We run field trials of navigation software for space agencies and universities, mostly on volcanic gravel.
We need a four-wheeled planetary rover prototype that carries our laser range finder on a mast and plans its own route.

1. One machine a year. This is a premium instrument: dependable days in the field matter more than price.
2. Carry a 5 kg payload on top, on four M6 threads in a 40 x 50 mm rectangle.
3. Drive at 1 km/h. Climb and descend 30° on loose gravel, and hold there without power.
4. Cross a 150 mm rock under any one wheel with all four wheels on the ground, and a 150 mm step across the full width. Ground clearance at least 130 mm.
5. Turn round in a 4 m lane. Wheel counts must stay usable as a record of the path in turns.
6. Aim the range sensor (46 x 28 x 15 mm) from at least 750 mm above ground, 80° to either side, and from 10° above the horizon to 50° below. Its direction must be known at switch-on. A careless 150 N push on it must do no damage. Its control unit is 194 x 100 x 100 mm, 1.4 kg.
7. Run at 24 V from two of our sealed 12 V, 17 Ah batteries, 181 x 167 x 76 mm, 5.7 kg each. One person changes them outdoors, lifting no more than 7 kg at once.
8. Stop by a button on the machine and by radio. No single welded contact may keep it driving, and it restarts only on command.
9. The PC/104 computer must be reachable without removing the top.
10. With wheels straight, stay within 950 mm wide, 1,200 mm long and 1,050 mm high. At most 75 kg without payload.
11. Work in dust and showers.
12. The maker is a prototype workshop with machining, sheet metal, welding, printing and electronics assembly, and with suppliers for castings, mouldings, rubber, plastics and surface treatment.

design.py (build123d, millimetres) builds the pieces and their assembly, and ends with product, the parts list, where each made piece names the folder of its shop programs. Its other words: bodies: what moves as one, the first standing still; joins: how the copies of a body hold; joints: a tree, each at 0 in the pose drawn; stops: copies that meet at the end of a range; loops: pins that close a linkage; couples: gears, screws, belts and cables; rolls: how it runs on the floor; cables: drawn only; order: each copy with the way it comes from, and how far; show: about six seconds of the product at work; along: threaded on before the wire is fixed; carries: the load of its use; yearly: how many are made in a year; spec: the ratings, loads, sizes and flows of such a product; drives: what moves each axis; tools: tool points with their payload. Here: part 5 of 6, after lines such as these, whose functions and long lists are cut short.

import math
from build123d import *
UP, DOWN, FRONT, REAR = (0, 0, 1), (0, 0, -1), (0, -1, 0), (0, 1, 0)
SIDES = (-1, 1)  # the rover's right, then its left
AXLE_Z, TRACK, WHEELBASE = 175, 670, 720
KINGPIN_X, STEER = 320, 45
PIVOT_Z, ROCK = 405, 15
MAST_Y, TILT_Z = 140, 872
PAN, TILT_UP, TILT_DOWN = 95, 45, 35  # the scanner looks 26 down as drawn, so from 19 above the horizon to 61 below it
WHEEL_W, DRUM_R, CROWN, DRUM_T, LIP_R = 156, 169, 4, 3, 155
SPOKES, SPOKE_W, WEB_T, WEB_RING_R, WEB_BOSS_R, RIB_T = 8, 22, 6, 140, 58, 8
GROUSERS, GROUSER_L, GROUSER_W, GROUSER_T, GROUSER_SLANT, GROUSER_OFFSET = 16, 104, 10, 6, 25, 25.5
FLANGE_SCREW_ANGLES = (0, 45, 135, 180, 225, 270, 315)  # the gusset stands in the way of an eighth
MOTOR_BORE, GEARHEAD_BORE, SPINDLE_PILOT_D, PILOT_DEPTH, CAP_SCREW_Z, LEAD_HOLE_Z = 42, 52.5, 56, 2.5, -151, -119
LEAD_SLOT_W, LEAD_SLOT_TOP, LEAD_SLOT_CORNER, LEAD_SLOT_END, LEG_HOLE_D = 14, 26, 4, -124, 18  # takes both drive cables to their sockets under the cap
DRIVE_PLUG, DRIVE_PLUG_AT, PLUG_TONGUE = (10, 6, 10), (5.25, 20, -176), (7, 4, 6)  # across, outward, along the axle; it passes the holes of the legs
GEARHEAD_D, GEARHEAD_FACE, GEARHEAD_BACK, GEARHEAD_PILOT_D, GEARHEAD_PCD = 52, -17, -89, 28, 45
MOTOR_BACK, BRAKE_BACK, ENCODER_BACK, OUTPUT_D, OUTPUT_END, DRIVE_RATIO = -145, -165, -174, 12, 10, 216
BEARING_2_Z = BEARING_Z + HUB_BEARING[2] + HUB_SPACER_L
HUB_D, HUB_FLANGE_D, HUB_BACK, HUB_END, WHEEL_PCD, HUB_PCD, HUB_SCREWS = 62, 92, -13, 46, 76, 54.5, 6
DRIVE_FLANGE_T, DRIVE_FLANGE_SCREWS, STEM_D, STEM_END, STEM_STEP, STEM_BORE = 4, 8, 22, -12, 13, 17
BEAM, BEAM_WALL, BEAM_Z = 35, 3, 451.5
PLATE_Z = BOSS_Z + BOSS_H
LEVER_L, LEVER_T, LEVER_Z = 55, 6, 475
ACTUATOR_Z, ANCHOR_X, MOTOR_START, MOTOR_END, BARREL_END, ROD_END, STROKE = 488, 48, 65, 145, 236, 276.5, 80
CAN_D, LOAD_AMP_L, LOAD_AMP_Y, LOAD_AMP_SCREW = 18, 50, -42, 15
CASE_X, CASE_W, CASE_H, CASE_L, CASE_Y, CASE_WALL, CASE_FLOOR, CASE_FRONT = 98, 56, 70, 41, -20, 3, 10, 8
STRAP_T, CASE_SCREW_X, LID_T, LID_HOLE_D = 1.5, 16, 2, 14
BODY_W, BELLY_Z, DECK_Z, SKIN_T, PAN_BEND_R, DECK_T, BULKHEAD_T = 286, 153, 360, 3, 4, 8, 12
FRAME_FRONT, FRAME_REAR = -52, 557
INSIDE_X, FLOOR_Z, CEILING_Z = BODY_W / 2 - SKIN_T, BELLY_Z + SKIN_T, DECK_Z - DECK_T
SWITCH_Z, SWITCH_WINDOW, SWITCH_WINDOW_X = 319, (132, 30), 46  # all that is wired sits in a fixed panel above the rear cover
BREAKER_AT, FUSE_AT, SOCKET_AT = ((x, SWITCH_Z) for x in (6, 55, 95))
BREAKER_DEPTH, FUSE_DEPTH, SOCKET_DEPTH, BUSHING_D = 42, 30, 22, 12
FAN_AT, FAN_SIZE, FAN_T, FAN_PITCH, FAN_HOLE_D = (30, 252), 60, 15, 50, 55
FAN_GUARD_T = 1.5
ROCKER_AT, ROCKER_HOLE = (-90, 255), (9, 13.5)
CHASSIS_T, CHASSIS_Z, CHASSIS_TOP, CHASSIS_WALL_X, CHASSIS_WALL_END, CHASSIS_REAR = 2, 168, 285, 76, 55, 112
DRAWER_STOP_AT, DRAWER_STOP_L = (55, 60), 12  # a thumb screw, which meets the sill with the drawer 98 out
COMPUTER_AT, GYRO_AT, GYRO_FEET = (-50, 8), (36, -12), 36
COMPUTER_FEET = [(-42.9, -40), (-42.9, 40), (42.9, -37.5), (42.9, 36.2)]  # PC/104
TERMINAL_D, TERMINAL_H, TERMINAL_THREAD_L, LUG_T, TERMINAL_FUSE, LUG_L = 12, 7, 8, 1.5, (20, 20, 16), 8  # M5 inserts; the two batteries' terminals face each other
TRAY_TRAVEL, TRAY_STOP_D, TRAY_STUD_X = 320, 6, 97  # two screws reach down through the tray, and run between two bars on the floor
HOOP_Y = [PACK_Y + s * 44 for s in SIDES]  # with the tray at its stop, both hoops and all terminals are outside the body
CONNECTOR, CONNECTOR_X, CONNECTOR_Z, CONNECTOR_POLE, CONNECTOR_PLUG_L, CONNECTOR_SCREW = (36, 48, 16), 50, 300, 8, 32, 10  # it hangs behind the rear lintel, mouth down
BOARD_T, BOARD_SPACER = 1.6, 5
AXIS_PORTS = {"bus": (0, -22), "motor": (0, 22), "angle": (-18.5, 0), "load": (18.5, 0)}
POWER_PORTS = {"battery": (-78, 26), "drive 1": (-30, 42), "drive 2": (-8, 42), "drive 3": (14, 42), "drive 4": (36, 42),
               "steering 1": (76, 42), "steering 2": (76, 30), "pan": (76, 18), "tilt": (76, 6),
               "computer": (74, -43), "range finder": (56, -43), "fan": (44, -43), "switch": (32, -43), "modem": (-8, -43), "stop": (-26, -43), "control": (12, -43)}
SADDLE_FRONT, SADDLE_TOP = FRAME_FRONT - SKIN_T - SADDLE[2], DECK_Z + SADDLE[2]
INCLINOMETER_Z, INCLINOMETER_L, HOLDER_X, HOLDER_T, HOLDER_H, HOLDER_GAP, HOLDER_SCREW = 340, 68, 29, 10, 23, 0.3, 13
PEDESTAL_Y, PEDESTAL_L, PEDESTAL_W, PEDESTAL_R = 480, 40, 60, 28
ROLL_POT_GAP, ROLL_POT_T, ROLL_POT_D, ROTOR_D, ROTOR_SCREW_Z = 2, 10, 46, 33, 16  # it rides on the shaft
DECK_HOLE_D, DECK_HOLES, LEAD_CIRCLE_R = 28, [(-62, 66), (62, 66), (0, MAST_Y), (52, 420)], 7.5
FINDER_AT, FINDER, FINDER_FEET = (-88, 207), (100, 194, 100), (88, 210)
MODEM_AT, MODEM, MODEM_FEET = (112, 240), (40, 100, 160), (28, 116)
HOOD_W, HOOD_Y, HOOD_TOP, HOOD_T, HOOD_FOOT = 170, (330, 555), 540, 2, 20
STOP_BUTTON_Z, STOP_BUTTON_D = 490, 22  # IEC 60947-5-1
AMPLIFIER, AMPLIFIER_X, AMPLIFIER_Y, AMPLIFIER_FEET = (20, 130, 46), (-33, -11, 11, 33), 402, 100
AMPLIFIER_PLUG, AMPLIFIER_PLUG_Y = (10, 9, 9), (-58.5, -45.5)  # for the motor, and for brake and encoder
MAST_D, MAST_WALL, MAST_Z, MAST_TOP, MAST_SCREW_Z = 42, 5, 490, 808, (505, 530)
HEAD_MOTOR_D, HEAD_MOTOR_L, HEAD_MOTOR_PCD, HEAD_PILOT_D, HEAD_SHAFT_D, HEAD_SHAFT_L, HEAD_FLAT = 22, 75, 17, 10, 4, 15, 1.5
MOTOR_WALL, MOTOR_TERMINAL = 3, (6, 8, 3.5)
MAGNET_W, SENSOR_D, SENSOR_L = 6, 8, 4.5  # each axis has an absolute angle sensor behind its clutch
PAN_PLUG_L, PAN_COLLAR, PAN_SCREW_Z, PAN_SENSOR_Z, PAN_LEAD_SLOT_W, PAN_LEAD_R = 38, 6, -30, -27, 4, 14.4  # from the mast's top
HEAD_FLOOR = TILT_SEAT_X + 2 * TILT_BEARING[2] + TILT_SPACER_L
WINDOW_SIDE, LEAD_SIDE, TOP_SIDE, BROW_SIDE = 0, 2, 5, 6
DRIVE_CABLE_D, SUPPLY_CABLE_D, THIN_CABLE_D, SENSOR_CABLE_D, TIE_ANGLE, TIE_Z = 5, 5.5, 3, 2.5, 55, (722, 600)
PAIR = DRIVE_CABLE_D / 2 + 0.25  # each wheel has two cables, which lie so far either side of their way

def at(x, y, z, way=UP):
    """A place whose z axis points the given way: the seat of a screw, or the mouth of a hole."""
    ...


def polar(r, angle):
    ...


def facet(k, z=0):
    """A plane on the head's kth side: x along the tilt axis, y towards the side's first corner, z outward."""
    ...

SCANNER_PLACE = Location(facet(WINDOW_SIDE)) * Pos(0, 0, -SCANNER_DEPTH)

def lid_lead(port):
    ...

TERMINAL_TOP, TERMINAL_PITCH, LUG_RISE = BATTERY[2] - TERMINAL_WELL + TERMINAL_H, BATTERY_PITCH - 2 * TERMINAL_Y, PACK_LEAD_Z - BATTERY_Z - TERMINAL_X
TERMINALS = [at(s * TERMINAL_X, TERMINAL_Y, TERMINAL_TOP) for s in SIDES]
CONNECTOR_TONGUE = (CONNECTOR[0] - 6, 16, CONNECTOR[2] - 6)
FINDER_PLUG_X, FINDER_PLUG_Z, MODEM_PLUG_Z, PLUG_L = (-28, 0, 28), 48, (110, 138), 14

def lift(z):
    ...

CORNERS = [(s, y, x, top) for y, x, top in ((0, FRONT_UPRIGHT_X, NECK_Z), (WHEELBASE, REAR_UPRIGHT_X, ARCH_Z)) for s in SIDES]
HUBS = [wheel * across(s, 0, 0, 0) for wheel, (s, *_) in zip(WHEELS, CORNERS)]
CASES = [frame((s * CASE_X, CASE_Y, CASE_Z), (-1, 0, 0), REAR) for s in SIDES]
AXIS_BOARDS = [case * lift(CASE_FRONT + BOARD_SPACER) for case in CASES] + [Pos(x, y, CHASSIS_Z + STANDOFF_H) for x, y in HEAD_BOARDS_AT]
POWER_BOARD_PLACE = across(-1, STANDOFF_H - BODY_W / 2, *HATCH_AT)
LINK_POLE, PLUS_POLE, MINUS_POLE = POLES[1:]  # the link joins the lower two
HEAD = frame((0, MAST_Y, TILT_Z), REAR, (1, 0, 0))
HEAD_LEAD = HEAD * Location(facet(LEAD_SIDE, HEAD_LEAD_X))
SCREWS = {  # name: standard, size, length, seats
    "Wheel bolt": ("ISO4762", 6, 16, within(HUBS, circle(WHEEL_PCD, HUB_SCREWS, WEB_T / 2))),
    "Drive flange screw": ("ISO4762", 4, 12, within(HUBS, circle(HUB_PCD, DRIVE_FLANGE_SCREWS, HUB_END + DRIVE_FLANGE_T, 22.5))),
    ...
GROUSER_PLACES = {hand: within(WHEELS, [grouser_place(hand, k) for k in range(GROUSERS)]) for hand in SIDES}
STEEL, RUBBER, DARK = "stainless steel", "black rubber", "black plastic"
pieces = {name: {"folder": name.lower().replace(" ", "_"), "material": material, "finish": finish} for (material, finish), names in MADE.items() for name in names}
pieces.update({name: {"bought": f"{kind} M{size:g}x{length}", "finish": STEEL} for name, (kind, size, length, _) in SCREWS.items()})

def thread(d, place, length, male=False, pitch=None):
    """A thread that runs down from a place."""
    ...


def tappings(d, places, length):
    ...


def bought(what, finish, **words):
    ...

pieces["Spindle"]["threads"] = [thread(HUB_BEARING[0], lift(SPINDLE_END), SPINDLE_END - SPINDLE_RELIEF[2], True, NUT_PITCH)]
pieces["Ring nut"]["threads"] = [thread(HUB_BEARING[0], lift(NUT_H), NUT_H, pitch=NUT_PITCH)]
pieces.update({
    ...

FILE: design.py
    "Gyro": bought("rate gyro 5 V 1 W", DARK, grams=110, threads=tappings(3, [at(0, s * GYRO_FEET / 2, 0, DOWN) for s in SIDES], 7)),
    "Computer": bought("PC/104 computer 5 V 7 W", "green plastic", grams=340, threads=tappings(3, [at(x, y, 0, DOWN) for x, y in COMPUTER_FEET], 7)),
    "Amplifier": bought("four-quadrant drive amplifier 24 V 10 A, limited to 5.4 A, with an enable input that feeds its brake output", "#cfc9c0 paint", grams=190,
                        threads=tappings(3, [at(0, s * AMPLIFIER_FEET / 2, 0, DOWN) for s in SIDES], 8)),
    "Battery": bought("sealed lead battery 12 V 17 Ah", DARK, grams=5700, threads=tappings(5, TERMINALS, TERMINAL_THREAD_L)),
    "Battery fuse": bought("insulated terminal fuse 58 V 40 A, breaks 2000 A, for M5", "#a8322a plastic", grams=20),
    "Battery link": bought("flexible copper link 16 mm2, 20 centres, for M5", "copper", material="copper"),
    "Battery lug": bought("right-angle crimp lug 6 mm2, for M5", "copper", material="copper"),
    "Terminal cap": bought("insulating cap for an M5 terminal screw", RUBBER, material="rubber"),
    "Battery cable clip": bought("P-clip for two cables of 5", "#3a2c22 plastic", material="nylon"),
    "Battery socket": bought("battery connector 2 poles 50 A, fixed half", "grey plastic", grams=35),
    "Battery plug": bought("battery connector 2 poles 50 A, free half", "grey plastic", grams=35),
    "Battery stud": bought("STUD M4x12", STEEL),
    "Battery nut": bought("ISO10511 M4", STEEL),
    "Stop clinch nut": bought("CLINCH M6", STEEL),
    "Tray clinch nut": bought("CLINCH M4", STEEL),
    "Drawer stop": bought(f"knurled thumb screw DIN 464 M4x{DRAWER_STOP_L}", STEEL, threads=[thread(4, lift(0), DRAWER_STOP_L, True)]),
    "Air filter": bought("filter foam 45 ppi, 6 thick", RUBBER, material="foam", grams=1),
    "Breaker": bought("toggle circuit breaker switch 32 V 30 A, with sealing boot", DARK, grams=60, threads=[thread(BUSHING_D, lift(11), 11, True, 1)]),
    "Charging socket": bought("charging socket 24 V 5 A", STEEL, grams=20, threads=[thread(BUSHING_D, lift(12), 12, True, 1)]),
    "Charging fuse": bought("panel fuse holder with fuse 5 x 20, 5 A", DARK, grams=8, threads=[thread(BUSHING_D, lift(11), 11, True, 1)]),
    "Panel nut": bought("ISO4035 M12x1", STEEL),
    "Rocker switch": bought("snap-in rocker switch 24 V 3 A", DARK, material="nylon", grams=3),
    "Stop button": bought("emergency stop switch 22 mm, 24 V 3 A", "#c0281e plastic", grams=60, threads=[thread(STOP_BUTTON_D, lift(0), 12, True, 1)]),
    "Stop button nut": bought("bezel nut M22x1", DARK, grams=4, threads=[thread(STOP_BUTTON_D, lift(6), 6, pitch=1)]),
    "Fan": bought("fan 60 x 15, 12 V 1.5 W", DARK, grams=40),
    "Fan guard": bought("finger guard 60", DARK, material="nylon"),
    "Fan nut": bought("ISO10511 M3", STEEL),
    "Wall standoff": bought("STANDOFF M3x10", STEEL),
    "Tray standoff": bought("STANDOFF M3x10", STEEL),
    "Chassis clinch nut": bought("CLINCH M4", STEEL),
    "Hood clinch nut": bought("CLINCH M4", STEEL),
    "Hatch clinch nut": bought("CLINCH M4", STEEL),
    "Hood cable clip": bought("P-clip for two cables of 5", "#3a2c22 plastic", material="nylon"),
    "Cable clip": bought("P-clip for two cables of 5", "#3a2c22 plastic", material="nylon"),
    "Cable tie": bought("cable tie 4 x 200", "white plastic", material="nylon", flexible=True),
    "Beam tie": bought("cable tie 2.5 x 200", DARK, material="nylon", flexible=True),
    "Upright tie": bought("cable tie 2.5 x 160", "white plastic", material="nylon", flexible=True),
    "Tie mount": bought("self-adhesive cable tie mount 19 x 12", "white plastic", material="nylon"),
    "Lid grommet": bought("split sealing grommet 14 x 2, for four leads", RUBBER, material="rubber"),
    "Right deck seal": bought("split sealing grommet 28 x 8, for seven leads", RUBBER, material="rubber"),
    "Left deck seal": bought("split sealing grommet 28 x 8, for six leads", RUBBER, material="rubber"),
    "Mast grommet": bought("split sealing grommet 28 x 8, for two leads", RUBBER, material="rubber"),
    "Deck grommet": bought("split sealing grommet 28 x 8, for four cables and three leads", RUBBER, material="rubber"),
    "Drain valve": bought("snap-in one-way drain flap 8 x 3", RUBBER, material="rubber EPDM"),
    "Hood grommet": bought("split sealing grommet 14 x 2, for a cable of 5.5", RUBBER, material="rubber"),
    "Tube grommet": bought("split strain relief grommet 17 x 5.5, for two cables of 5", RUBBER, material="rubber"),
    "Head grommet": bought("split sealing grommet 10 x 5.6, for two leads", RUBBER, material="rubber"),
})
pieces["Pivot cap screw"]["finish"] = "blackened steel"


def lot(k, **counts):
    """The copies that belong to the kth of several like units, and how many of each a unit has."""
    return [f"{name.replace('_', ' ')}-{k * count + n + 1}" for name, count in counts.items() for n in range(count)]


def fixed_drive(k):
    """What stands still at the kth wheel."""
    return lot(k, Drive_housing=1, Gusset=1, Elbow=1, Tube_grommet=1, Motor_cap=1, Motor_cap_screw=3, Gearhead=1, Motor_stator=1, Brake=1, Encoder=1, Drive_plug=2, Spindle=1,
               Spindle_screw=len(FLANGE_SCREW_ANGLES), Gearhead_screw=4, Hub_bearing_inner_ring=2, Hub_inner_spacer=1, Ring_nut=1)


HANDS = ("right", "left")
PLACES = [f"{end} {hand}" for end in ("front", "rear") for hand in HANDS]
CARRIERS = ["right knuckle", "left knuckle", "rear axle", "rear axle"]
bodies = {"chassis": ["Body pan-1"]}
for k, hand in enumerate(HANDS):
    bodies[f"{hand} knuckle"] = fixed_drive(k) + lot(
        k, Knuckle_boss=1, Knuckle_neck=1, Front_upright=1, Upright_tie=1, Kingpin=1, Cross_pin=1, Knuckle_plate=1, Knuckle_plate_screw=4, Stop_pin=2, Load_amplifier=1, Load_amplifier_screw=2,
        Strain_gauge=1, Kingpin_bearing_inner_ring=2, Kingpin_inner_spacer=1, Support_washer=2, Steering_lever=1, Kingpin_washer=1, Kingpin_screw=1,
        Rod_end_shim=1, Rod_end_ball=1, Rod_end_screw=1, Lever_lock_nut=1)
    bodies[f"{hand} barrel"] = lot(k, Actuator=1, Sensor_clamp=2, Sensor_clamp_screw=2, Sensor_clamp_nut=2, Potentiometer=1)
    bodies[f"{hand} rod"] = lot(k, Actuator_rod=1, Rod_end=1, Rod_lock_nut=1, Sensor_link=1, Sensor_link_nut=1, Potentiometer_rod=1)
bodies["rear axle"] = fixed_drive(2) + fixed_drive(3) + lot(
    0, Arch_tube=1, Rear_upright=2, Axle_cheek=2, Axle_hub=1, Axle_pin=1, Pivot_shaft=1, Pivot_cap=1, Pivot_cap_screw=1, Stop_lever=1, Lever_pin=1,
    Front_joint_inner_ring=1, Rear_joint_inner_ring=1, Roll_potentiometer_rotor=1, Rotor_set_screw=1)
for k, place in enumerate(PLACES):
    bodies[f"{place} wheel"] = lot(k, Hub=1, Hub_seal=1, Hub_bearing_outer_ring=2, Hub_outer_spacer=2, Drive_flange=1, Drive_flange_screw=DRIVE_FLANGE_SCREWS, Hub_plug=1, Gearhead_output=1, Key=1,
                                   Wheel_web=1, Wheel_bolt=HUB_SCREWS, Wheel_rib=SPOKES, Drum_half=2, Right_grouser=GROUSERS, Left_grouser=GROUSERS)
    bodies[f"{place} rotor"] = lot(k, Motor_rotor=1)
bodies["turntable"] = lot(0, Turntable=1, Pan_bearing_inner_ring=2, Pan_inner_spacer=1, Pan_magnet=1, Pan_stop_pin=1, Tolerance_ring=1, Clutch_hub=1, Head_gearmotor_shaft=1,
                          Yoke=1, Yoke_screw=4, Tilt_stop_pin=1, Trunnion=1, Trunnion_lid=1, Trunnion_screw=4, Wave_spring=1, Tilt_bearing_inner_ring=2, Tilt_magnet=1,
                          Tilt_circlip=1) + lot(1, Head_gearmotor=1, Head_motor_screw=3)
bodies["head"] = lot(0, Head_housing=1, Head_cover=1, Head_cover_screw=4, Head_window=1, Head_grommet=1, Scanner=1, Scanner_screw=2, Scanner_mount=1, Scanner_mount_screw=4,
                     Tilt_bearing_outer_ring=2, Tilt_spacer=1) + lot(1, Angle_sensor=1, Tolerance_ring=1, Clutch_hub=1, Head_gearmotor_shaft=1)


def joined(how, copy, *others):
    return [[copy, other, how] for other in others]


# Welds are TIG. Spring pins, tolerance rings and the wave spring are drawn as fitted. Grousers are hot-bonded to blasted, primed metal under a pressure band,
# so that the rubber tears before its bond does. Magnets and angle sensors are set in retaining compound.
joins = [
    *joined("press", "Body pan-1", *lot(0, Wall_standoff=5, Hatch_clinch_nut=4)),
    *joined("press", "Drawer chassis-1", *lot(0, Tray_standoff=8, Chassis_clinch_nut=4)),
    *joined("press", "Battery tray-1", *lot(0, Tray_clinch_nut=2, Stop_clinch_nut=2, Battery_stud=6)),
    *([f"Terminal screw-{n}", f"Terminal cap-{n}", "press"] for n in (1, 2, 3, 4)),
    *joined("press", "Battery hoop-2", "Battery stud-7"),
    *joined("snap", "Body pan-1", *lot(0, Drain_valve=4)),
    *joined("press", "Battery socket-1", "Battery plug-1"),
    *joined("press", "Hood-1", *lot(0, Hood_clinch_nut=6)),
    *joined("snap", "Hood-1", *lot(0, Hood_grommet=4)),
    *joined("glue", "Hood-1", *lot(0, Shaft_seal=4)),
    *joined("weld", "Hood-1", *lot(0, Hood_side=2)),
    *joined("weld", "Beam-1", *lot(0, Kingpin_housing=2)),
    *joined("weld", "Mast foot-1", "Mast socket-1"),
    *joined("weld", "Arch tube-1", *lot(1, Elbow=2), *lot(0, Axle_cheek=2)),
    *joined("weld", "Axle hub-1", *lot(0, Axle_cheek=2)),
    *joined("press", "Axle pin-1", "Axle hub-1", "Pivot shaft-1"),
    *joined("press", "Lever pin-1", "Stop lever-1", "Pivot shaft-1"),
    *joined("press", "Centre post-1", "Front joint outer ring-1", *lot(0, Post_dowel=2)),
    *joined("snap", "Centre post-1", "Joint circlip-1"),
    *joined("press", "Pedestal-1", "Rear joint outer ring-1", "Roll potentiometer pin-1", *lot(0, Pedestal_dowel=2)),
    *joined("snap", "Front panel-1", "Rocker switch-1"),
    *joined("snap", "Deck-1", *lot(0, Right_deck_seal=1, Left_deck_seal=1, Mast_grommet=1, Deck_grommet=1)),
    *joined("glue", "Rear cover-1", *lot(0, Air_filter=2)),
    *joined("glue", "Driver case-1", "Tie mount-1"),
    *joined("tie", "Beam-1", "Beam tie-1"),
    *joined("clamp", "Inclinometer-1", *lot(0, Inclinometer_clamp=2)),
    *joined("snap", "Head housing-1", "Head grommet-1"),
    *joined("snap", "Arch tube-1", *lot(1, Tube_grommet=2)),
    *joined("tie", "Mast tube-1", *lot(0, Cable_tie=2)),
    *joined("glue", "Battery tray-1", *lot(0, Battery_mat=2)),
    *([f"Battery hoop-{n}", f"Battery pad-{n}", "glue"] for n in (1, 2)),
    *([f"Battery-{n}", f"Battery mat-{n}", "rests"] for n in (1, 2)),  # shut in by lip, backstop and hoops, whose foam pads press them down
    *joined("glue", "Head housing-1", "Head window-1", "Angle sensor-2"),
    *joined("glue", "Pan housing-1", "Angle sensor-1"),
    *joined("press", "Turntable-1", *lot(0, Pan_bearing_inner_ring=2, Pan_stop_pin=1, Tolerance_ring=1)),
    *joined("glue", "Turntable-1", "Pan magnet-1"),
    *joined("press", "Yoke-1", "Tilt stop pin-1"),
    *joined("press", "Head housing-1", *lot(0, Tilt_bearing_outer_ring=2)),
    *joined("glue", "Trunnion-1", "Tilt magnet-1"),
    *joined("snap", "Trunnion-1", "Tilt circlip-1"),
    *joined("press", "Head cover-1", "Tolerance ring-2"),
]
UPRIGHTS = lot(0, Front_upright=2, Rear_upright=2)
for k, n in enumerate((1, 2, 3, 4)):
    drums, ribs = lot(k, Drum_half=2), lot(k, Wheel_rib=SPOKES)
    treads = [lot(k, Right_grouser=GROUSERS), lot(k, Left_grouser=GROUSERS)][::CORNERS[k][0]]
    joins += [
        *joined("weld", UPRIGHTS[k], *lot(k, Drive_housing=1, Gusset=1, Elbow=1)),
        *joined("weld", f"Drive housing-{n}", f"Gusset-{n}"),
        *joined("weld", f"Wheel web-{n}", *drums, *ribs),
        *joined("weld", *drums),
        *(join for drum, tread in zip(drums, treads) for join in joined("weld", drum, *ribs) + joined("glue", drum, *tread)),
        *joined("press", f"Hub-{n}", *lot(k, Hub_seal=1, Hub_bearing_outer_ring=2)),
        *joined("press", f"Drive flange-{n}", f"Hub plug-{n}"),
        *joined("press", f"Encoder-{n}", *lot(k, Drive_plug=2)),
    ]
for k, n in enumerate((1, 2)):
    joins += [
        *joined("weld", f"Knuckle neck-{n}", f"Knuckle boss-{n}", f"Elbow-{n}"),
        *joined("glue", f"Knuckle neck-{n}", f"Strain gauge-{n}"),
        *joined("snap", f"Knuckle neck-{n}", f"Tube grommet-{n}"),
        *joined("press", f"Cross pin-{n}", f"Knuckle boss-{n}", f"Kingpin-{n}"),
        *joined("press", f"Knuckle plate-{n}", *lot(k, Stop_pin=2)),
        *joined("press", f"Kingpin housing-{n}", *lot(k, Kingpin_bearing_outer_ring=2)),
        *joined("snap", f"Kingpin housing-{n}", f"Circlip-{n}"),
        *joined("snap", f"Driver lid-{n}", f"Lid grommet-{n}"),
        *joined("tie", f"Front upright-{n}", f"Upright tie-{n}"),
        *joined("press", f"Tolerance ring-{n}", f"Clutch hub-{n}"),
        *(join for clamp in lot(k, Sensor_clamp=2) for join in joined("clamp", clamp, f"Actuator-{n}", f"Potentiometer-{n}")),
    ]


def hinge(name, on, moves, at, axis, *limits):
    return {"name": name, "type": "hinge", "on": on, "moves": moves, "at": at, "axis": axis, **({"range": list(limits)} if limits else {})}


ACROSS = (1, 0, 0)
joints = [hinge("rock", "chassis", "rear axle", (0, WHEELBASE, PIVOT_Z), REAR, -ROCK, ROCK) | {"holds_by": "load"},
          hinge("pan", "chassis", "turntable", (0, MAST_Y, MAST_TOP), UP, -PAN, PAN),
          hinge("tilt", "turntable", "head", (HEAD_FLOOR, MAST_Y, TILT_Z), ACROSS, -TILT_UP, TILT_DOWN)]
loops, couples = [], []
drives = [{"joint": joint, "by": lot(k, Head_gearmotor=1, Head_gearmotor_shaft=1), "rated": 1.2, "peak": 1.9, "speed": 30} for k, joint in enumerate(("pan", "tilt"))]  # the clutches slip at the peak
for k, (s, hand) in enumerate(zip(SIDES, HANDS)):
    eye = (s * ANCHOR_X, -LEVER_L, ACTUATOR_Z)
    joints += [hinge(f"{hand} steering", "chassis", f"{hand} knuckle", (s * KINGPIN_X, 0, BEAM_Z), UP, -STEER, STEER),
               hinge(f"{hand} swing", "chassis", f"{hand} barrel", eye, UP, -5, 5),
               {"name": f"{hand} stroke", "type": "slide", "on": f"{hand} barrel", "moves": f"{hand} rod", "at": (s * BARREL_END, -LEVER_L, ACTUATOR_Z), "axis": (s, 0, 0),
                "range": [-STROKE / 2, STROKE / 2]}]
    loops += [{"between": [f"{hand} rod", f"{hand} knuckle"], "type": "ball", "at": (s * KINGPIN_X, -LEVER_L, ACTUATOR_Z), "axis": UP}]
    drives += [{"joint": f"{hand} steering", "by": lot(k, Actuator=1, Actuator_rod=1), "rated": 23, "peak": 33, "speed": 10}]  # 600 N on the lever, at full lock and straight ahead; its board allows no more
for k, (place, (s, y, _, _)) in enumerate(zip(PLACES, CORNERS)):
    joints += [hinge(f"{place} wheel", CARRIERS[k], f"{place} wheel", (s * (TRACK / 2 + BEARING_2_Z), y, AXLE_Z), ACROSS),
               hinge(f"{place} rotor", CARRIERS[k], f"{place} rotor", (s * (TRACK / 2 + GEARHEAD_BACK), y, AXLE_Z), ACROSS)]
    couples += [{"follows": f"{place} rotor", "drive": f"{place} wheel", "ratio": DRIVE_RATIO, "between": lot(k, Motor_rotor=1, Gearhead_output=1), "unit": True}]
    drives += [{"joint": f"{place} wheel", "by": lot(k, Motor_stator=1, Motor_rotor=1), "rated": 30, "peak": 45, "speed": 95, "brake": True}]  # the gearhead's ratings; the amplifier's limit is its peak; 1 km/h


def put(way, travel, *names):
    """One step: copies, or lists of them, come from that side."""
    return {"put": [n for name in names for n in ([name] if isinstance(name, str) else name)], "from": [round(v, 4) for v in way], "travel": travel}


def in_turn(way, travel, *names):
    return [put(way, travel, name) for name in names]


def start(*names):
    return {"put": list(names)}


def group(name, way, travel, *steps):
    """Built aside, then put in as one."""
    return [{"group": name, "steps": list(steps)}, put(way, travel, f"@{name}")]


def axis_of(place, way=UP):
    return tuple((place * Pos(*way)).position - place.position)


def driven(name, *numbers):
    """Screws go in along their own axes, those that point one way together."""
    (_, size, length, seats), ways = SCREWS[name], {}
    for n in numbers or range(len(seats)):
        ways.setdefault(tuple(round(v, 4) + 0.0 for v in axis_of(seats[n])), []).append(f"{name}-{n + 1}")
    return [put(way, length + 1, copies_) for way, copies_ in ways.items()]


def driven_at(k, name, units=4):
    count = len(SCREWS[name][3]) // units
    return driven(name, *range(k * count, (k + 1) * count))


def bearing_pair(name, n):
    return [f"{name} inner ring-{n}", f"{name} outer ring-{n}"]


def spindle_screw_steps(k):
    """They come in from the side, between flange and upright, and then along their holes."""
    names, (_, _, length, _), ways = lot(k, Spindle_screw=len(FLANGE_SCREW_ANGLES)), SCREWS["Spindle screw"], {}
    for name, angle in zip(names, FLANGE_SCREW_ANGLES):
        ways.setdefault(round(polar(1, angle)[0]) * CORNERS[k][0], []).append(name)
    return [{"put": copies_, "path": [[-CORNERS[k][0] * (length + 1), 0, 0], [0, 40 * side, 0 if side else -40]]} for side, copies_ in ways.items()]


def drive_steps(k):
    n, out, inward = k + 1, (CORNERS[k][0], 0, 0), (-CORNERS[k][0], 0, 0)
    return [*group(f"{PLACES[k]} gearmotor", out, 150, start(*lot(k, Gearhead=1, Gearhead_output=1, Motor_stator=1, Motor_rotor=1, Brake=1, Encoder=1)),
                   put(axis_of(HUBS[k], ACROSS), 10, f"Key-{n}"), put(out, 50, f"Spindle-{n}"), *driven_at(k, "Gearhead screw")),
            *spindle_screw_steps(k), put(UP, 10, lot(k, Drive_plug=2)), put(inward, 40, f"Motor cap-{n}"), *driven_at(k, "Motor cap screw"),
            *group(f"{PLACES[k]} hub", out, 60, start(f"Hub-{n}"), put(out, 55, f"Hub seal-{n}")),
            *in_turn(out, 60, bearing_pair("Hub bearing", 2 * k + 1), [f"Hub inner spacer-{n}", f"Hub outer spacer-{2 * k + 1}"], bearing_pair("Hub bearing", 2 * n),
                     f"Ring nut-{n}", f"Hub outer spacer-{2 * n}", f"Drive flange-{n}"),
            *driven_at(k, "Drive flange screw"), put(out, 10, f"Hub plug-{n}")]


def wheel_steps(k):
    out, inward, quarter = (CORNERS[k][0], 0, 0), (-CORNERS[k][0], 0, 0), GROUSERS // 4
    tread = [put(axis_of(GROUSER_PLACES[1][k * GROUSERS + q * quarter + 1]), 30, lot(4 * k + q, Right_grouser=quarter, Left_grouser=quarter)) for q in range(4)]
    return [*group(f"{PLACES[k]} wheel", out, WHEEL_W, start(f"Wheel web-{k + 1}"), put(out, 90, lot(k, Wheel_rib=SPOKES)),
                   put(inward, 90, f"Drum half-{2 * k + 1}"), put(out, 90, f"Drum half-{2 * k + 2}"), *tread), *driven_at(k, "Wheel bolt")]


def leg_steps(k):
    """A leg is welded, faced and bored by itself; a jig that holds it by its flange then sets it on its elbow."""
    return group(f"{PLACES[k]} leg", DOWN, 30, start(UPRIGHTS[k]), put(DOWN, 40, f"Drive housing-{k + 1}"), put((CORNERS[k][0], 0, 1), 10, f"Gusset-{k + 1}"))


def knuckle_steps(k):
    n, inward = k + 1, (-SIDES[k], 0, 0)
    return [*group(f"{HANDS[k]} knuckle", DOWN, 60, start(f"Knuckle boss-{n}"), *in_turn(inward, 30, f"Knuckle neck-{n}", f"Elbow-{n}"), *leg_steps(k),
                   put(DOWN, 10, f"Strain gauge-{n}"), put(FRONT, 10, f"Tube grommet-{n}"), {"put": [f"Upright tie-{n}"], "in_place": "tied"},
                   *group(f"{HANDS[k]} knuckle plate", UP, 20, start(f"Knuckle plate-{n}"), put(UP, 25, lot(k, Stop_pin=2)), put(DOWN, 10, f"Load amplifier-{n}"),
                          *driven_at(k, "Load amplifier screw", 2)),
                   *driven_at(k, "Knuckle plate screw", 2), put(UP, 60, f"Kingpin-{n}"), put(FRONT, 50, f"Cross pin-{n}"), *drive_steps(k)),
            *in_turn(UP, 15, *lot(k, Support_washer=2, Steering_lever=1, Kingpin_washer=1, Rod_end_shim=1)), *driven("Kingpin screw", k)]


def actuator_steps(k):
    n, out = k + 1, (SIDES[k], 0, 0)
    return [*in_turn(UP, 10, *lot(k, Eye_shim=3)),
            *group(f"{HANDS[k]} actuator", UP, 60, start(*lot(k, Actuator=1, Actuator_rod=1)), *in_turn(out, 130, *lot(k, Sensor_clamp=2)),
                   put(out, 110, lot(k, Potentiometer=1, Potentiometer_rod=1)), *driven_at(k, "Sensor clamp screw", 2), put(REAR, 8, lot(k, Sensor_clamp_nut=2)),
                   *in_turn(out, 25, *lot(k, Rod_lock_nut=1, Sensor_link=1, Sensor_link_nut=1), lot(k, Rod_end=1, Rod_end_ball=1))),
            put(UP, 40, f"Anchor bolt-{n}"), *in_turn(DOWN, 12, f"Anchor washer-{n}", f"Anchor nut-{n}"), *driven("Rod end screw", k), put(DOWN, 8, f"Lever lock nut-{n}")]


def driver_steps(k):
    n = k + 1
    return [put(UP, 40, f"Driver strap-{n}"),
            *group(f"{HANDS[k]} driver", UP, 20, start(f"Driver case-{n}"), *in_turn(REAR, 40, lot(k, Board_spacer=4), f"Axis board-{n}"), *driven_at(k, "Driver board screw", 2),
                   *in_turn(REAR, 10, f"Driver lid-{n}", f"Lid grommet-{n}"), *driven_at(k, "Driver lid screw", 2))]


def kingpin_steps(k):
    n = k + 1
    return in_turn(DOWN, 45, bearing_pair("Kingpin bearing", 2 * n), lot(k, Kingpin_inner_spacer=1, Kingpin_outer_spacer=1), bearing_pair("Kingpin bearing", 2 * k + 1), f"Circlip-{n}")


def head_motor_steps(k, back):
    return [put(back, HEAD_MOTOR_L + 25, lot(k, Head_gearmotor=1, Head_gearmotor_shaft=1)), *driven_at(k, "Head motor screw", 2)]


LEFTWARD, RIGHTWARD = (1, 0, 0), (-1, 0, 0)
order = [
    start("Body pan-1"), put(LEFTWARD, 15, lot(0, Wall_standoff=5)), put(LEFTWARD, 10, lot(0, Hatch_clinch_nut=4)), put(DOWN, 10, lot(0, Drain_valve=4)),
    put(UP, 210, "Front bulkhead-1", "Rear bulkhead-1"), *driven("Floor screw"),
    put(UP, 210, lot(0, Runner=2, Battery_runner=2, Tray_bar=2)), *driven("Runner screw"), *in_turn(RIGHTWARD, 40, "Power board-1", lot(0, Power_board_screw=5)),
    put(UP, 70, lot(0, Longeron=2)), *driven("Side screw"), put(FRONT, 10, "Brow-1"), *driven("Brow screw"), put(FRONT, 10, lot(0, Cable_clip=4)), *driven("Clip screw"),
    put(FRONT, 10, "Battery socket-1"), *driven("Socket screw"),

    *group("switch panel", REAR, 50, start("Switch panel-1"), put(FRONT, 35, "Breaker-1", "Charging socket-1", "Charging fuse-1"), put(REAR, 35, lot(0, Panel_nut=3))),
    *driven("Switch panel screw"),
    *group("drawer", FRONT, 180, start("Drawer chassis-1"), put(DOWN, 15, lot(0, Tray_standoff=8)), put(REAR, 8, lot(0, Chassis_clinch_nut=3)), put(UP, 8, "Chassis clinch nut-4"),
           put(UP, 20, "Computer-1", "Gyro-1", lot(1, Axis_board=2)), *driven("Tray screw"), *driven("Head board screw"),
           *group("front panel", FRONT, 30, start("Front panel-1"), put(FRONT, 25, lot(0, Handle=2), "Rocker switch-1"), *driven("Handle screw"), *in_turn(REAR, 10, "Fan guard-1", "Fan-1", "Fan guard-2"),
                  *driven("Fan screw"), put(REAR, 12, lot(0, Fan_nut=4))), *driven("Chassis screw")), put(UP, 15, "Drawer stop-1"), *driven("Panel screw"),
    *group("deck", UP, 70, start("Deck-1"), put(UP, 15, lot(0, Right_deck_seal=1, Left_deck_seal=1, Mast_grommet=1, Deck_grommet=1, Bumper=2)), *driven("Blanking screw"), put(UP, 70, "Saddle-1"),
           *group("post", UP, 20, start("Centre post-1"), put(DOWN, 15, lot(0, Post_dowel=2)), *in_turn(FRONT, 25, bearing_pair("Front joint", 1), "Joint circlip-1")), *driven("Post screw"),
           *group("pedestal", UP, 20, start("Pedestal-1"), put(DOWN, 15, lot(0, Pedestal_dowel=2)), put(REAR, 25, bearing_pair("Rear joint", 1)),
                  *in_turn(FRONT, 15, "Roll potentiometer pin-1", lot(0, Roll_potentiometer=1, Roll_potentiometer_rotor=1))), *driven("Pedestal screw")),
    *driven("Deck screw"), *driven("Saddle screw"), *in_turn(FRONT, 25, "Inclinometer-1", lot(0, Inclinometer_clamp=2)), *driven("Inclinometer screw"),
    *group("mast socket", UP, 20, start("Mast foot-1"), put(UP, 10, "Mast socket-1")), *driven("Mast foot screw"),
    *group("rear axle", REAR, 640, start("Arch tube-1"), put(LEFTWARD, 10, "Elbow-4"), put(RIGHTWARD, 10, "Elbow-3"), *leg_steps(2), *leg_steps(3),
           put(FRONT, 10, "Axle cheek-1"), put(REAR, 10, "Axle cheek-2"), put(REAR, 70, "Axle hub-1"), put(UP, 10, lot(1, Tube_grommet=2)), put(FRONT, 75, "Pivot shaft-1"), put(LEFTWARD, 45, "Axle pin-1"),
           put(FRONT, 630, "Stop lever-1"), put(UP, 45, "Lever pin-1"), *drive_steps(2), *drive_steps(3)),
    put(FRONT, 10, "Pivot cap-1"), *driven("Pivot cap screw"), *driven("Rotor set screw"),
    *group("beam", UP, 40, start("Beam-1"), put(RIGHTWARD, 30, "Kingpin housing-1"), put(LEFTWARD, 30, "Kingpin housing-2"), *kingpin_steps(0), *kingpin_steps(1),
           *driver_steps(0), *driver_steps(1), put(DOWN, BEAM + 12, lot(0, Driver_case_screw=4)), put(FRONT, 10, "Tie mount-1"), {"put": ["Beam tie-1"], "in_place": "tied"}),
    put(UP, 10, "Post cap-1"), *driven("Post cap screw"), *driven("Beam screw"),
    *knuckle_steps(0), *knuckle_steps(1), *actuator_steps(0), *actuator_steps(1),
    put(UP, 20, "Range finder unit-1", "Modem-1"), *driven("Unit screw"),
    *group("hood", UP, 90, start("Hood-1"), put(DOWN, 10, lot(0, Hood_clinch_nut=4)), put(FRONT, 10, lot(2, Hood_clinch_nut=2)),
           put(RIGHTWARD, 10, "Hood side-1"), put(LEFTWARD, 10, "Hood side-2"), put(UP, 10, lot(0, Hood_grommet=4)), put(REAR, 10, lot(0, Hood_cable_clip=2)), *driven("Hood clip screw"),
           put(REAR, 50, "Stop button-1"), put(FRONT, 50, "Stop button nut-1"), put(UP, 10, lot(0, Amplifier=4)), *driven("Amplifier screw"),
           put(UP, 60, "Rack cover-1"), *driven("Rack screw")), *driven("Hood screw"),
    *in_turn(FRONT, 10, *lot(0, Shaft_seal=2)), *in_turn(REAR, 10, *lot(1, Shaft_seal=2)),
    *group("mast", UP, 90, start("Mast tube-1"), {"put": lot(0, Cable_tie=2), "in_place": "tied"},
           *group("pan drive", UP, 125, start("Pan housing-1"), *head_motor_steps(0, DOWN), put(REAR, 10, "Angle sensor-1"),
                  *group("turntable", UP, 45, start("Turntable-1"), put(DOWN, 15, "Pan stop pin-1"),  # each bearing is pressed on by its inner ring
                         *in_turn(DOWN, 45, bearing_pair("Pan bearing", 2), lot(0, Pan_inner_spacer=1, Pan_spacer=1), bearing_pair("Pan bearing", 1), "Pan magnet-1",
                                  "Tolerance ring-1", "Clutch hub-1")), *driven("Pan set screw")), *driven("Pan housing screw"),
           *group("yoke", UP, 10, start("Yoke-1"), put(RIGHTWARD, 10, "Tilt stop pin-1")), *driven("Yoke screw"),
           *group("head", LEFTWARD, 20, start("Head housing-1"),  # each bearing is pressed in by its outer ring
                  *in_turn(LEFTWARD, 80, bearing_pair("Tilt bearing", 1), "Tilt spacer-1", bearing_pair("Tilt bearing", 2), "Angle sensor-2"), put(RIGHTWARD, 10, "Wave spring-1"),
                  put(axis_of(HEAD_LEAD), 10, "Head grommet-1"), put(axis_of(HEAD * Location(facet(WINDOW_SIDE))), 10, "Head window-1")),
           *group("tilt drive", RIGHTWARD, 95, start("Trunnion-1"), *head_motor_steps(1, RIGHTWARD)), put(RIGHTWARD, 10, "Trunnion lid-1"), *driven("Trunnion screw"),
           *in_turn(LEFTWARD, 65, "Tilt magnet-1", "Tilt circlip-1"),
           *group("scanner", LEFTWARD, 60, start("Scanner mount-1"), put(axis_of(HEAD * SCANNER_PLACE, FRONT), 10, "Scanner-1"), *driven("Scanner screw")), *driven("Scanner mount screw"),
           *group("head cover", LEFTWARD, 15, start("Head cover-1"), *in_turn(RIGHTWARD, 12, "Tolerance ring-2", "Clutch hub-2")), *driven("Head cover screw")), *driven("Mast screw"),
    *group("batteries", REAR, 630, start("Battery tray-1"), put(DOWN, 15, lot(0, Battery_stud=6)), put(FRONT, 8, lot(0, Tray_clinch_nut=2)), put(UP, 8, lot(0, Stop_clinch_nut=2)),
           *in_turn(UP, 80, lot(0, Battery_mat=2), lot(0, Battery=2), "Battery backstop-1"),
           *group("front hoop", UP, 90, start("Battery hoop-1"), put(DOWN, 10, "Battery pad-1")),
           *group("rear hoop", UP, 90, start("Battery hoop-2"), *in_turn(DOWN, 15, "Battery stud-7", "Battery pad-2"), put(UP, 15, "Battery cable clip-1")),
           put(UP, 15, lot(0, Battery_nut=7)), put(LEFTWARD, 20, "Battery link-1", "Battery lug-1", "Battery fuse-1"), *driven("Terminal screw"),
           put(LEFTWARD, 10, lot(0, Terminal_cap=4))),
    {"put": lot(0, Tray_stop=2), "path": [[0, 0, 20], [0, TRAY_TRAVEL + 50, 0]]},  # through the rear window, as soon as their nuts are past the rear bar
    {"put": ["Battery plug-1"], "path": [[0, 0, -CONNECTOR_TONGUE[1] - 1], [0, 40, 0]]},
    *group("rear cover", REAR, 20, start("Rear cover-1"), put(FRONT, 10, lot(0, Air_filter=2))),
    *driven("Rear cover screw"), *driven("Battery screw"), put(RIGHTWARD, 10, "Hatch cover-1"), *driven("Hatch screw"),
    *(step for k in range(4) for step in wheel_steps(k)),
]

# Supply: two 12 V 17 Ah batteries in series give 24 V. A 40 A fuse on the plus terminal guards their leads of 6 mm2, as far as the 30 A breaker, which is also the
#   isolator, and the 5 A fuse of the charging socket. With every drive at its limit the rover takes 26 A.
# Rail 24 V drives, 21.6 A peak, behind the drive relay, with a surge clamp: each wheel's amplifier (7.5 A fuse, supply cable 3 x 1 mm2), limited to 5.4 A, at which
#   0.055 N m/A through 216:1 at 70% give the gearhead's 45 N m. One cable of 3 x 0.75 mm2 takes the phases to its motor; a screened one of 10 x 0.14 mm2 serves brake,
#   Hall sensors and encoder. With the split grommet out, a plug passes the holes of the leg beside the other cable.
# Rail 24 V release, 1 A, from the drive rail through a 3 A fuse, the stop relay and the run relay: the third core of each supply cable, which enables the amplifier and
#   is the only supply of its brake.
# Rail 24 V axes, 2.2 A peak, behind the drive relay and a 5 A fuse: four axis boards (bus cables with RS-485, each behind a resettable fuse). Each has the H-bridge of one
#   actuator (limited to its rated 0.83 A) or head motor (0.2 A), and reads its potentiometer and load amplifier, or its encoder and absolute angle sensor; the head has
#   no load input. A board switches its motor off when the angle stands still under power.
# Rail 12 V, 2 A, from a converter behind a 3 A fuse on the power board: range finder and its scanner, modem, fan.
# Rail 5 V, 2 A, from a second converter behind that fuse, switched by the rocker: computer, and through its plug the gyro, inclinometer and roll potentiometer.
# The stop button, the modem's two stop contacts and a transistor that the computer's watchdog holds on lie in series with all three relays' coils. The stop relay holds itself:
#   once it has dropped, the amplifiers are disabled and the brakes are shut, whatever the motors feed back, until the modem's start contact is closed on purpose.
#   At a start the drive rail is charged from behind the stop button, through 22 Ohm, a resettable fuse and the run relay's break contact. After 0.2 s drive relay and
#   run relay pull in, and the resistor is out of the circuit. No one welded contact keeps a brake open or a drive enabled, and the computer, which reads the drive rail
#   and both contacts of the release, finds it, except in the modem: there a weld in one stop contact stays hidden as long as the other opens.
#   No plug fits a socket of another voltage. All boards are conformally coated.
# The drawer's leads have loops that let it out to its stop. No lead runs to the rear cover: with it off, the battery plug is pulled down and laid on the batteries, and
#   the tray is drawn out to its stop. There the hoops and terminals are undone, and the batteries are taken off one at a time.


def cable(d, finish, *way):
    """A cable through corners, which it rounds, and through points on its straights; a body's name carries the points that follow it."""
    body, spots = "chassis", []
    for item in way:
        if isinstance(item, str):
            body = item
        else:
            spots.append((body, Vector(item)))
    legs = [b - a for (_, a), (_, b) in zip(spots, spots[1:])]
    bent = [False] + [a.get_angle(b) > 6 for a, b in zip(legs, legs[1:])] + [False]
    room = [leg.length / max(1, bent[k] + bent[k + 1]) for k, leg in enumerate(legs)]
    through = [(*spots[0], legs[0])]
    for k, (body, spot) in enumerate(spots[1:-1]):
        reach = min(room[k], room[k + 1], 12 * d) * bent[k + 1]
        through += [(body, spot - legs[k].normalized() * reach, legs[k]), (body, spot + legs[k + 1].normalized() * reach, legs[k + 1])]
    through += [(*spots[-1], legs[-1])]
    through = [point for point, before in zip(through, [None] + through) if not before or (point[1] - before[1]).length > 1.5]
    return {"d": d, "finish": finish, "through": [[body, [round(v, 1) for v in spot], [round(v, 3) for v in way.normalized()]] for body, spot, way in through]}


def paired(*way):
    """A wheel's two cables, either side of one way. Three more numbers after a point say how far, and which way, they lie off it from there on."""
    spots = [Vector(item[:3]) for item in way if not isinstance(item, str)]
    legs = [(b - a).normalized() for a, b in zip(spots, spots[1:])]
    turns, lanes, off = zip(legs[:1] + legs, legs + legs[-1:]), ([], []), Vector()
    for item in way:
        if not isinstance(item, str):
            before, after = next(turns)
            off -= (before + after) * off.dot(after) / (1 + before.dot(after))
            if item[3:]:
                off = Vector(item[3:]) * math.copysign(1, off.dot(Vector(item[3:])))
            mitre = off - after * off.dot(before) / (1 + before.dot(after))
        for s, lane in zip(SIDES, lanes):
            lane.append(item if isinstance(item, str) else Vector(item[:3]) + mitre * s)
    return [cable(DRIVE_CABLE_D, finish, *lane) for finish, lane in zip((BROWN_LEAD, CREAM_LEAD), lanes)]


def down_through(hole, slot, above=400, below=318):
    x, y, _ = Vector(*DECK_HOLES[hole]) + Vector(*polar(LEAD_CIRCLE_R, 45 * slot))
    return (x, y, above), (x, y, DECK_Z + 2), (x, y, DECK_Z - 1), (x, y, below)


def from_power_board(port, lane, aside=0):
    """Out of a socket, as far as x = lane."""
    x, y, z = (POWER_BOARD_PLACE * Pos(*POWER_PORTS[port], BOARD_T)).position
    return (x, y + aside, z), (lane, y + aside, z)


def past_batteries(port, lane, y, aside=0):
    """From the power board, forward between the batteries and the left wall."""
    socket, corner = from_power_board(port, lane, aside)
    return socket, corner, (lane, y, corner[2])


def from_axis_board(k, port, rise):
    return [(AXIS_BOARDS[k] * Pos(*AXIS_PORTS[port], z)).position for z in (BOARD_T, rise)]


def to_computer(pin, rise=275):
    x, y = COMPUTER_AT[0] - 33 + 6 * pin, COMPUTER_AT[1] + 36
    return (x, y, rise), (x, y, CHASSIS_Z + CHASSIS_T + 55)


def looped_to_computer(pin, top=312, loop=84):
    above, plug = to_computer(pin, 268)
    return (plug[0], plug[1] + loop, top), (plug[0], plug[1] + loop, above[2]), above, plug


def to_motor(s, y):
    """Down an upright, and along the housing's slot to the plugs under the cap."""
    foot, lying, bend, x = LEAD_HOLE_Z + 6, AXLE_Z + LEAD_SLOT_TOP - 3.5, 17, lambda station: s * (TRACK / 2 + station)
    return ((x(foot), y, 250, 0, PAIR, 0), (x(foot), y, lying + bend), (x(foot), y, lying), (x(foot - bend), y, lying), (x(MOTOR_BACK - 3), y, lying),
            (x(DRIVE_PLUG_AT[2] + DRIVE_PLUG[2]), y, AXLE_Z + DRIVE_PLUG_AT[1] + 0.7))


def out_of_driver(k, port, beyond):
    """From a port of the kth steering board, out through the lid."""
    return [from_axis_board(k, port, 0)[0], *((CASES[k] * Pos(*lid_lead(port), z)).position for z in (CASE_L - 12, CASE_L + LID_T - 1, CASE_L + LID_T + 2, CASE_L + beyond))]


def into_hood(port, lane, slot, above, aside=0):
    """From the power board, up beside the batteries' way and under the deck to the hood's hole."""
    socket, corner = from_power_board(port, lane, aside)
    return socket, corner, (lane, corner[1], UNDER_DECK), *down_through(HOOD_HOLE, slot, above, UNDER_DECK)[::-1]


def up_the_mast(s, slot):
    """From under the deck, round the pivot shaft."""
    return *down_through(MAST_HOLE, slot, 370, UNDER_DECK)[::-1], (s * 16.3, MAST_Y, 390), (s * 16.3, MAST_Y, 425)


def to_battery_plug(s, pole):
    """From a terminal, through the clip on the rear hoop and down in a loop, which lets the plug be pulled."""
    x, y, z = (pole * Pos(0, LUG_RISE, -LUG_L)).position
    lane, pin, mouth = CONNECTOR_X + s * PAIR, CONNECTOR_X + s * CONNECTOR_POLE, CONNECTOR_Z - CONNECTOR[1] / 2 - CONNECTOR_PLUG_L
    return (x, y, z), (lane, y, z), (lane, HOOP_Y[1] - 5, z), (lane, HOOP_Y[1] + 30, z), (pin, 502, z), (pin, 502, 205), (pin, CONNECTOR_Y, 205), (pin, CONNECTOR_Y, mouth)


def from_battery_socket(x):
    return (x, CONNECTOR_Y, CONNECTOR_Z + CONNECTOR[1] / 2), (x, CONNECTOR_Y, OVER_SOCKET)


BLACK_LEAD, RED_LEAD, CREAM_LEAD, BROWN_LEAD = RUBBER, "#a8322a rubber", "#e6dcc0 rubber", "#6b4a30 rubber"
RIGHT_HOLE, LEFT_HOLE, MAST_HOLE, HOOD_HOLE = range(4)
UNDER_DECK, OVER_SOCKET, PLUG_Z = CEILING_Z - 16, CEILING_Z - 10, HOOD_TOP + 23
MAST_LOOP_Y = MAST_Y + 65  # the pan drive's leads hang back over the batteries, for the drawer's travel
AMPLIFIER_FRONT, AMPLIFIER_REAR, AMPLIFIER_TOP = AMPLIFIER_Y - AMPLIFIER[1] / 2 - 8, AMPLIFIER_Y + AMPLIFIER[1] / 2 + 8, HOOD_TOP + AMPLIFIER[2] + AMPLIFIER_PLUG[2]
PLUS_X, MINUS_X, CONNECTOR_Y = CONNECTOR_X - CONNECTOR_POLE, CONNECTOR_X + CONNECTOR_POLE, FRAME_REAR - BULKHEAD_T - CONNECTOR[2] / 2
FINDER_PLUG_Y, MODEM_PLUG_Y = FINDER_AT[1] - FINDER[1] / 2 - PLUG_L, MODEM_AT[1] - MODEM[1] / 2 - PLUG_L
BREAKER_Y, LINE_X, LOAD_X = FRAME_REAR - BREAKER_DEPTH, -BREAKER_AT[0] - 14, -BREAKER_AT[0] + 14
SOCKET_X, FUSE_X, INSIDE_PANEL = -SOCKET_AT[0], -FUSE_AT[0], FRAME_REAR - 8
BOARD_PLUS, BOARD_MINUS = (from_power_board("battery", 104, s * 3.6) for s in (1, -1))
FINDER_PLUG_HEIGHT, LOAD_AMP_Z, INCLINOMETER_Y = DECK_Z + FINDER_PLUG_Z, PLATE_Z + 1 - CAN_D / 2, SADDLE_FRONT - CAN_D / 2
CLIP_Y, HOOD_CLIP_Y = FRAME_FRONT - SKIN_T - DRIVE_CABLE_D / 2 - 1, HOOD_Y[1] + DRIVE_CABLE_D / 2 + 1
PAN_MOTOR_END, PAN_SENSOR_FOOT = MAST_TOP - PAN_PLUG_L - HEAD_MOTOR_L - MOTOR_TERMINAL[2], MAST_TOP + PAN_SENSOR_Z - SENSOR_D / 2
STEERING_LOOPS = ([(-152, -70, 272), (-198, -78, 305), (-250, -78, 372)], [(140, -76, 270), (182, -68, 282), (178, -50, 425), (235, -62, 425), (262, -88, 392)])
LOAD_LOOPS = ([(-186, -58, 430), (-166, -62, 366), (-205, -62, 358)], [(128, -60, 380), (158, -40, 370), (190, -30, 418)])
cables = [
    cable(5, RED_LEAD, *to_battery_plug(-1, PLUS_POLE)),
    cable(5, BLACK_LEAD, *to_battery_plug(1, MINUS_POLE)),
    cable(5, RED_LEAD, *from_battery_socket(PLUS_X), (PLUS_X, 472, OVER_SOCKET), (LINE_X + 3, 472, SWITCH_Z), (LINE_X + 3, BREAKER_Y, SWITCH_Z)),
    cable(5, RED_LEAD, *BOARD_PLUS, (*BOARD_PLUS[1][:2], SWITCH_Z), (LOAD_X, BOARD_PLUS[1][1], SWITCH_Z), (LOAD_X, BREAKER_Y, SWITCH_Z)),
    cable(5, BLACK_LEAD, *BOARD_MINUS, (*BOARD_MINUS[1][:2], OVER_SOCKET), (MINUS_X, BOARD_MINUS[1][1], OVER_SOCKET), *from_battery_socket(MINUS_X)[::-1]),
    cable(5, RED_LEAD, (LINE_X - 3, BREAKER_Y, SWITCH_Z), (LINE_X - 3, 495, SWITCH_Z), (FUSE_X, 495, SWITCH_Z), (FUSE_X, FRAME_REAR - FUSE_DEPTH, SWITCH_Z)),
    cable(3, RED_LEAD, (FUSE_X - 5.5, INSIDE_PANEL, SWITCH_Z), (SOCKET_X + 8, INSIDE_PANEL, SWITCH_Z)),
    cable(3, BLACK_LEAD, *from_battery_socket(MINUS_X - 5), (MINUS_X - 5, 455, OVER_SOCKET), (SOCKET_X, 455, SWITCH_Z), (SOCKET_X, FRAME_REAR - SOCKET_DEPTH, SWITCH_Z)),
    cable(4, RED_LEAD, *past_batteries("computer", 116, 76), (116, 76, 256), (-17, 100, 256), *to_computer(11, 256)),
    cable(4, CREAM_LEAD, *past_batteries("control", 97, 108), (97, 108, 248), (-47, 114, 248), *to_computer(6, 248)),
    cable(2.5, BLACK_LEAD, (*GYRO_AT, CHASSIS_Z + CHASSIS_T + 40), (*GYRO_AT, 244), *to_computer(10, 244)),
    cable(2.5, BLACK_LEAD, (INCLINOMETER_L / 2 + 5, INCLINOMETER_Y, INCLINOMETER_Z), (52, INCLINOMETER_Y, INCLINOMETER_Z), (42, INCLINOMETER_Y, 392), *down_through(LEFT_HOLE, 5, 392), *looped_to_computer(9)),
    cable(2.5, BLACK_LEAD, (ROLL_POT_D / 2, PEDESTAL_Y - 7, PIVOT_Z), (38, PEDESTAL_Y - 7, PIVOT_Z), *down_through(HOOD_HOLE, 4, PIVOT_Z, UNDER_DECK + 3), (24, 300, UNDER_DECK + 3),
          (-41, 160, UNDER_DECK + 3), (-41, 160, 305), *looped_to_computer(7, 305, 170)),
    cable(4, BROWN_LEAD, *past_batteries("range finder", 111, 116), (111, 116, 332), (-67, 116, 332), *down_through(RIGHT_HOLE, 3, 440, 332)[::-1], (FINDER_AT[0], 84, 440),
          (FINDER_AT[0], 84, FINDER_PLUG_HEIGHT), (FINDER_AT[0], FINDER_PLUG_Y, FINDER_PLUG_HEIGHT)),
    cable(4, CREAM_LEAD, (FINDER_AT[0] + FINDER_PLUG_X[0], FINDER_PLUG_Y, FINDER_PLUG_HEIGHT), (FINDER_AT[0] + FINDER_PLUG_X[0], 50, FINDER_PLUG_HEIGHT), *down_through(RIGHT_HOLE, 4), *looped_to_computer(0)),
    cable(4, RED_LEAD, *past_batteries("modem", 92, 90), (92, 90, 300), *down_through(LEFT_HOLE, 1, 420, 325)[::-1], (MODEM_AT[0], 120, 470), (MODEM_AT[0], MODEM_PLUG_Y, DECK_Z + MODEM_PLUG_Z[0])),
    cable(4, CREAM_LEAD, (MODEM_AT[0], MODEM_PLUG_Y, DECK_Z + MODEM_PLUG_Z[1]), (MODEM_AT[0], 110, 498), *down_through(LEFT_HOLE, 2, 450, 305), *looped_to_computer(8, 305)),
    cable(3, BLACK_LEAD, *past_batteries("pan", 104, 88), (40, 112, 258), (-60, 104, 236), *from_axis_board(2, "bus", 57)[::-1]),
    cable(3, BLACK_LEAD, *past_batteries("tilt", 104, 66), (56, 66, 232), (56, 108, 222), (10, 108, 222), *from_axis_board(3, "bus", 44)[::-1]),
    cable(THIN_CABLE_D, BLACK_LEAD, *from_axis_board(2, "motor", 104), (LEAD_CIRCLE_R, MAST_LOOP_Y, 282), (LEAD_CIRCLE_R, MAST_LOOP_Y, UNDER_DECK),
          *up_the_mast(1, 0), (0, MAST_Y, 480), (0, MAST_Y, PAN_MOTOR_END)),
    cable(SENSOR_CABLE_D, BLACK_LEAD, *from_axis_board(2, "angle", 114), (-LEAD_CIRCLE_R, MAST_LOOP_Y, 292), (-LEAD_CIRCLE_R, MAST_LOOP_Y, UNDER_DECK),
          *up_the_mast(-1, 4), (0, MAST_Y + PAN_LEAD_R, 480), (0, MAST_Y + PAN_LEAD_R, PAN_SENSOR_FOOT)),
]
for k, s in enumerate(SIDES):
    lead = (RED_LEAD, BLACK_LEAD)[k]
    cables += [
        cable(1.5, lead, *past_batteries("fan", 106 + s, 82, -s), (106 + s, 82, 275), (FAN_AT[0] + 10 + s, 100, 275), (FAN_AT[0] + 26 + s, 0, FAN_AT[1] + 17),
              (FAN_AT[0] + 26 + s, FRAME_FRONT + 2 * FAN_GUARD_T + FAN_T, FAN_AT[1] + 17)),
        cable(1.5, lead, *past_batteries("switch", 102 + s, 118, -s), (102 + s, 118, 230 + s), (ROCKER_AT[0], 118, 230 + s), (ROCKER_AT[0], 80, ROCKER_AT[1] + s * 3.5),
              (ROCKER_AT[0], FRAME_FRONT + 14, ROCKER_AT[1] + s * 3.5)),
        cable(2, lead, *into_hood("stop", 94, 2 * k, 490, s), (s * 4, 470, STOP_BUTTON_Z), (s * 4, HOOD_Y[1] - 45, STOP_BUTTON_Z)),
    ]
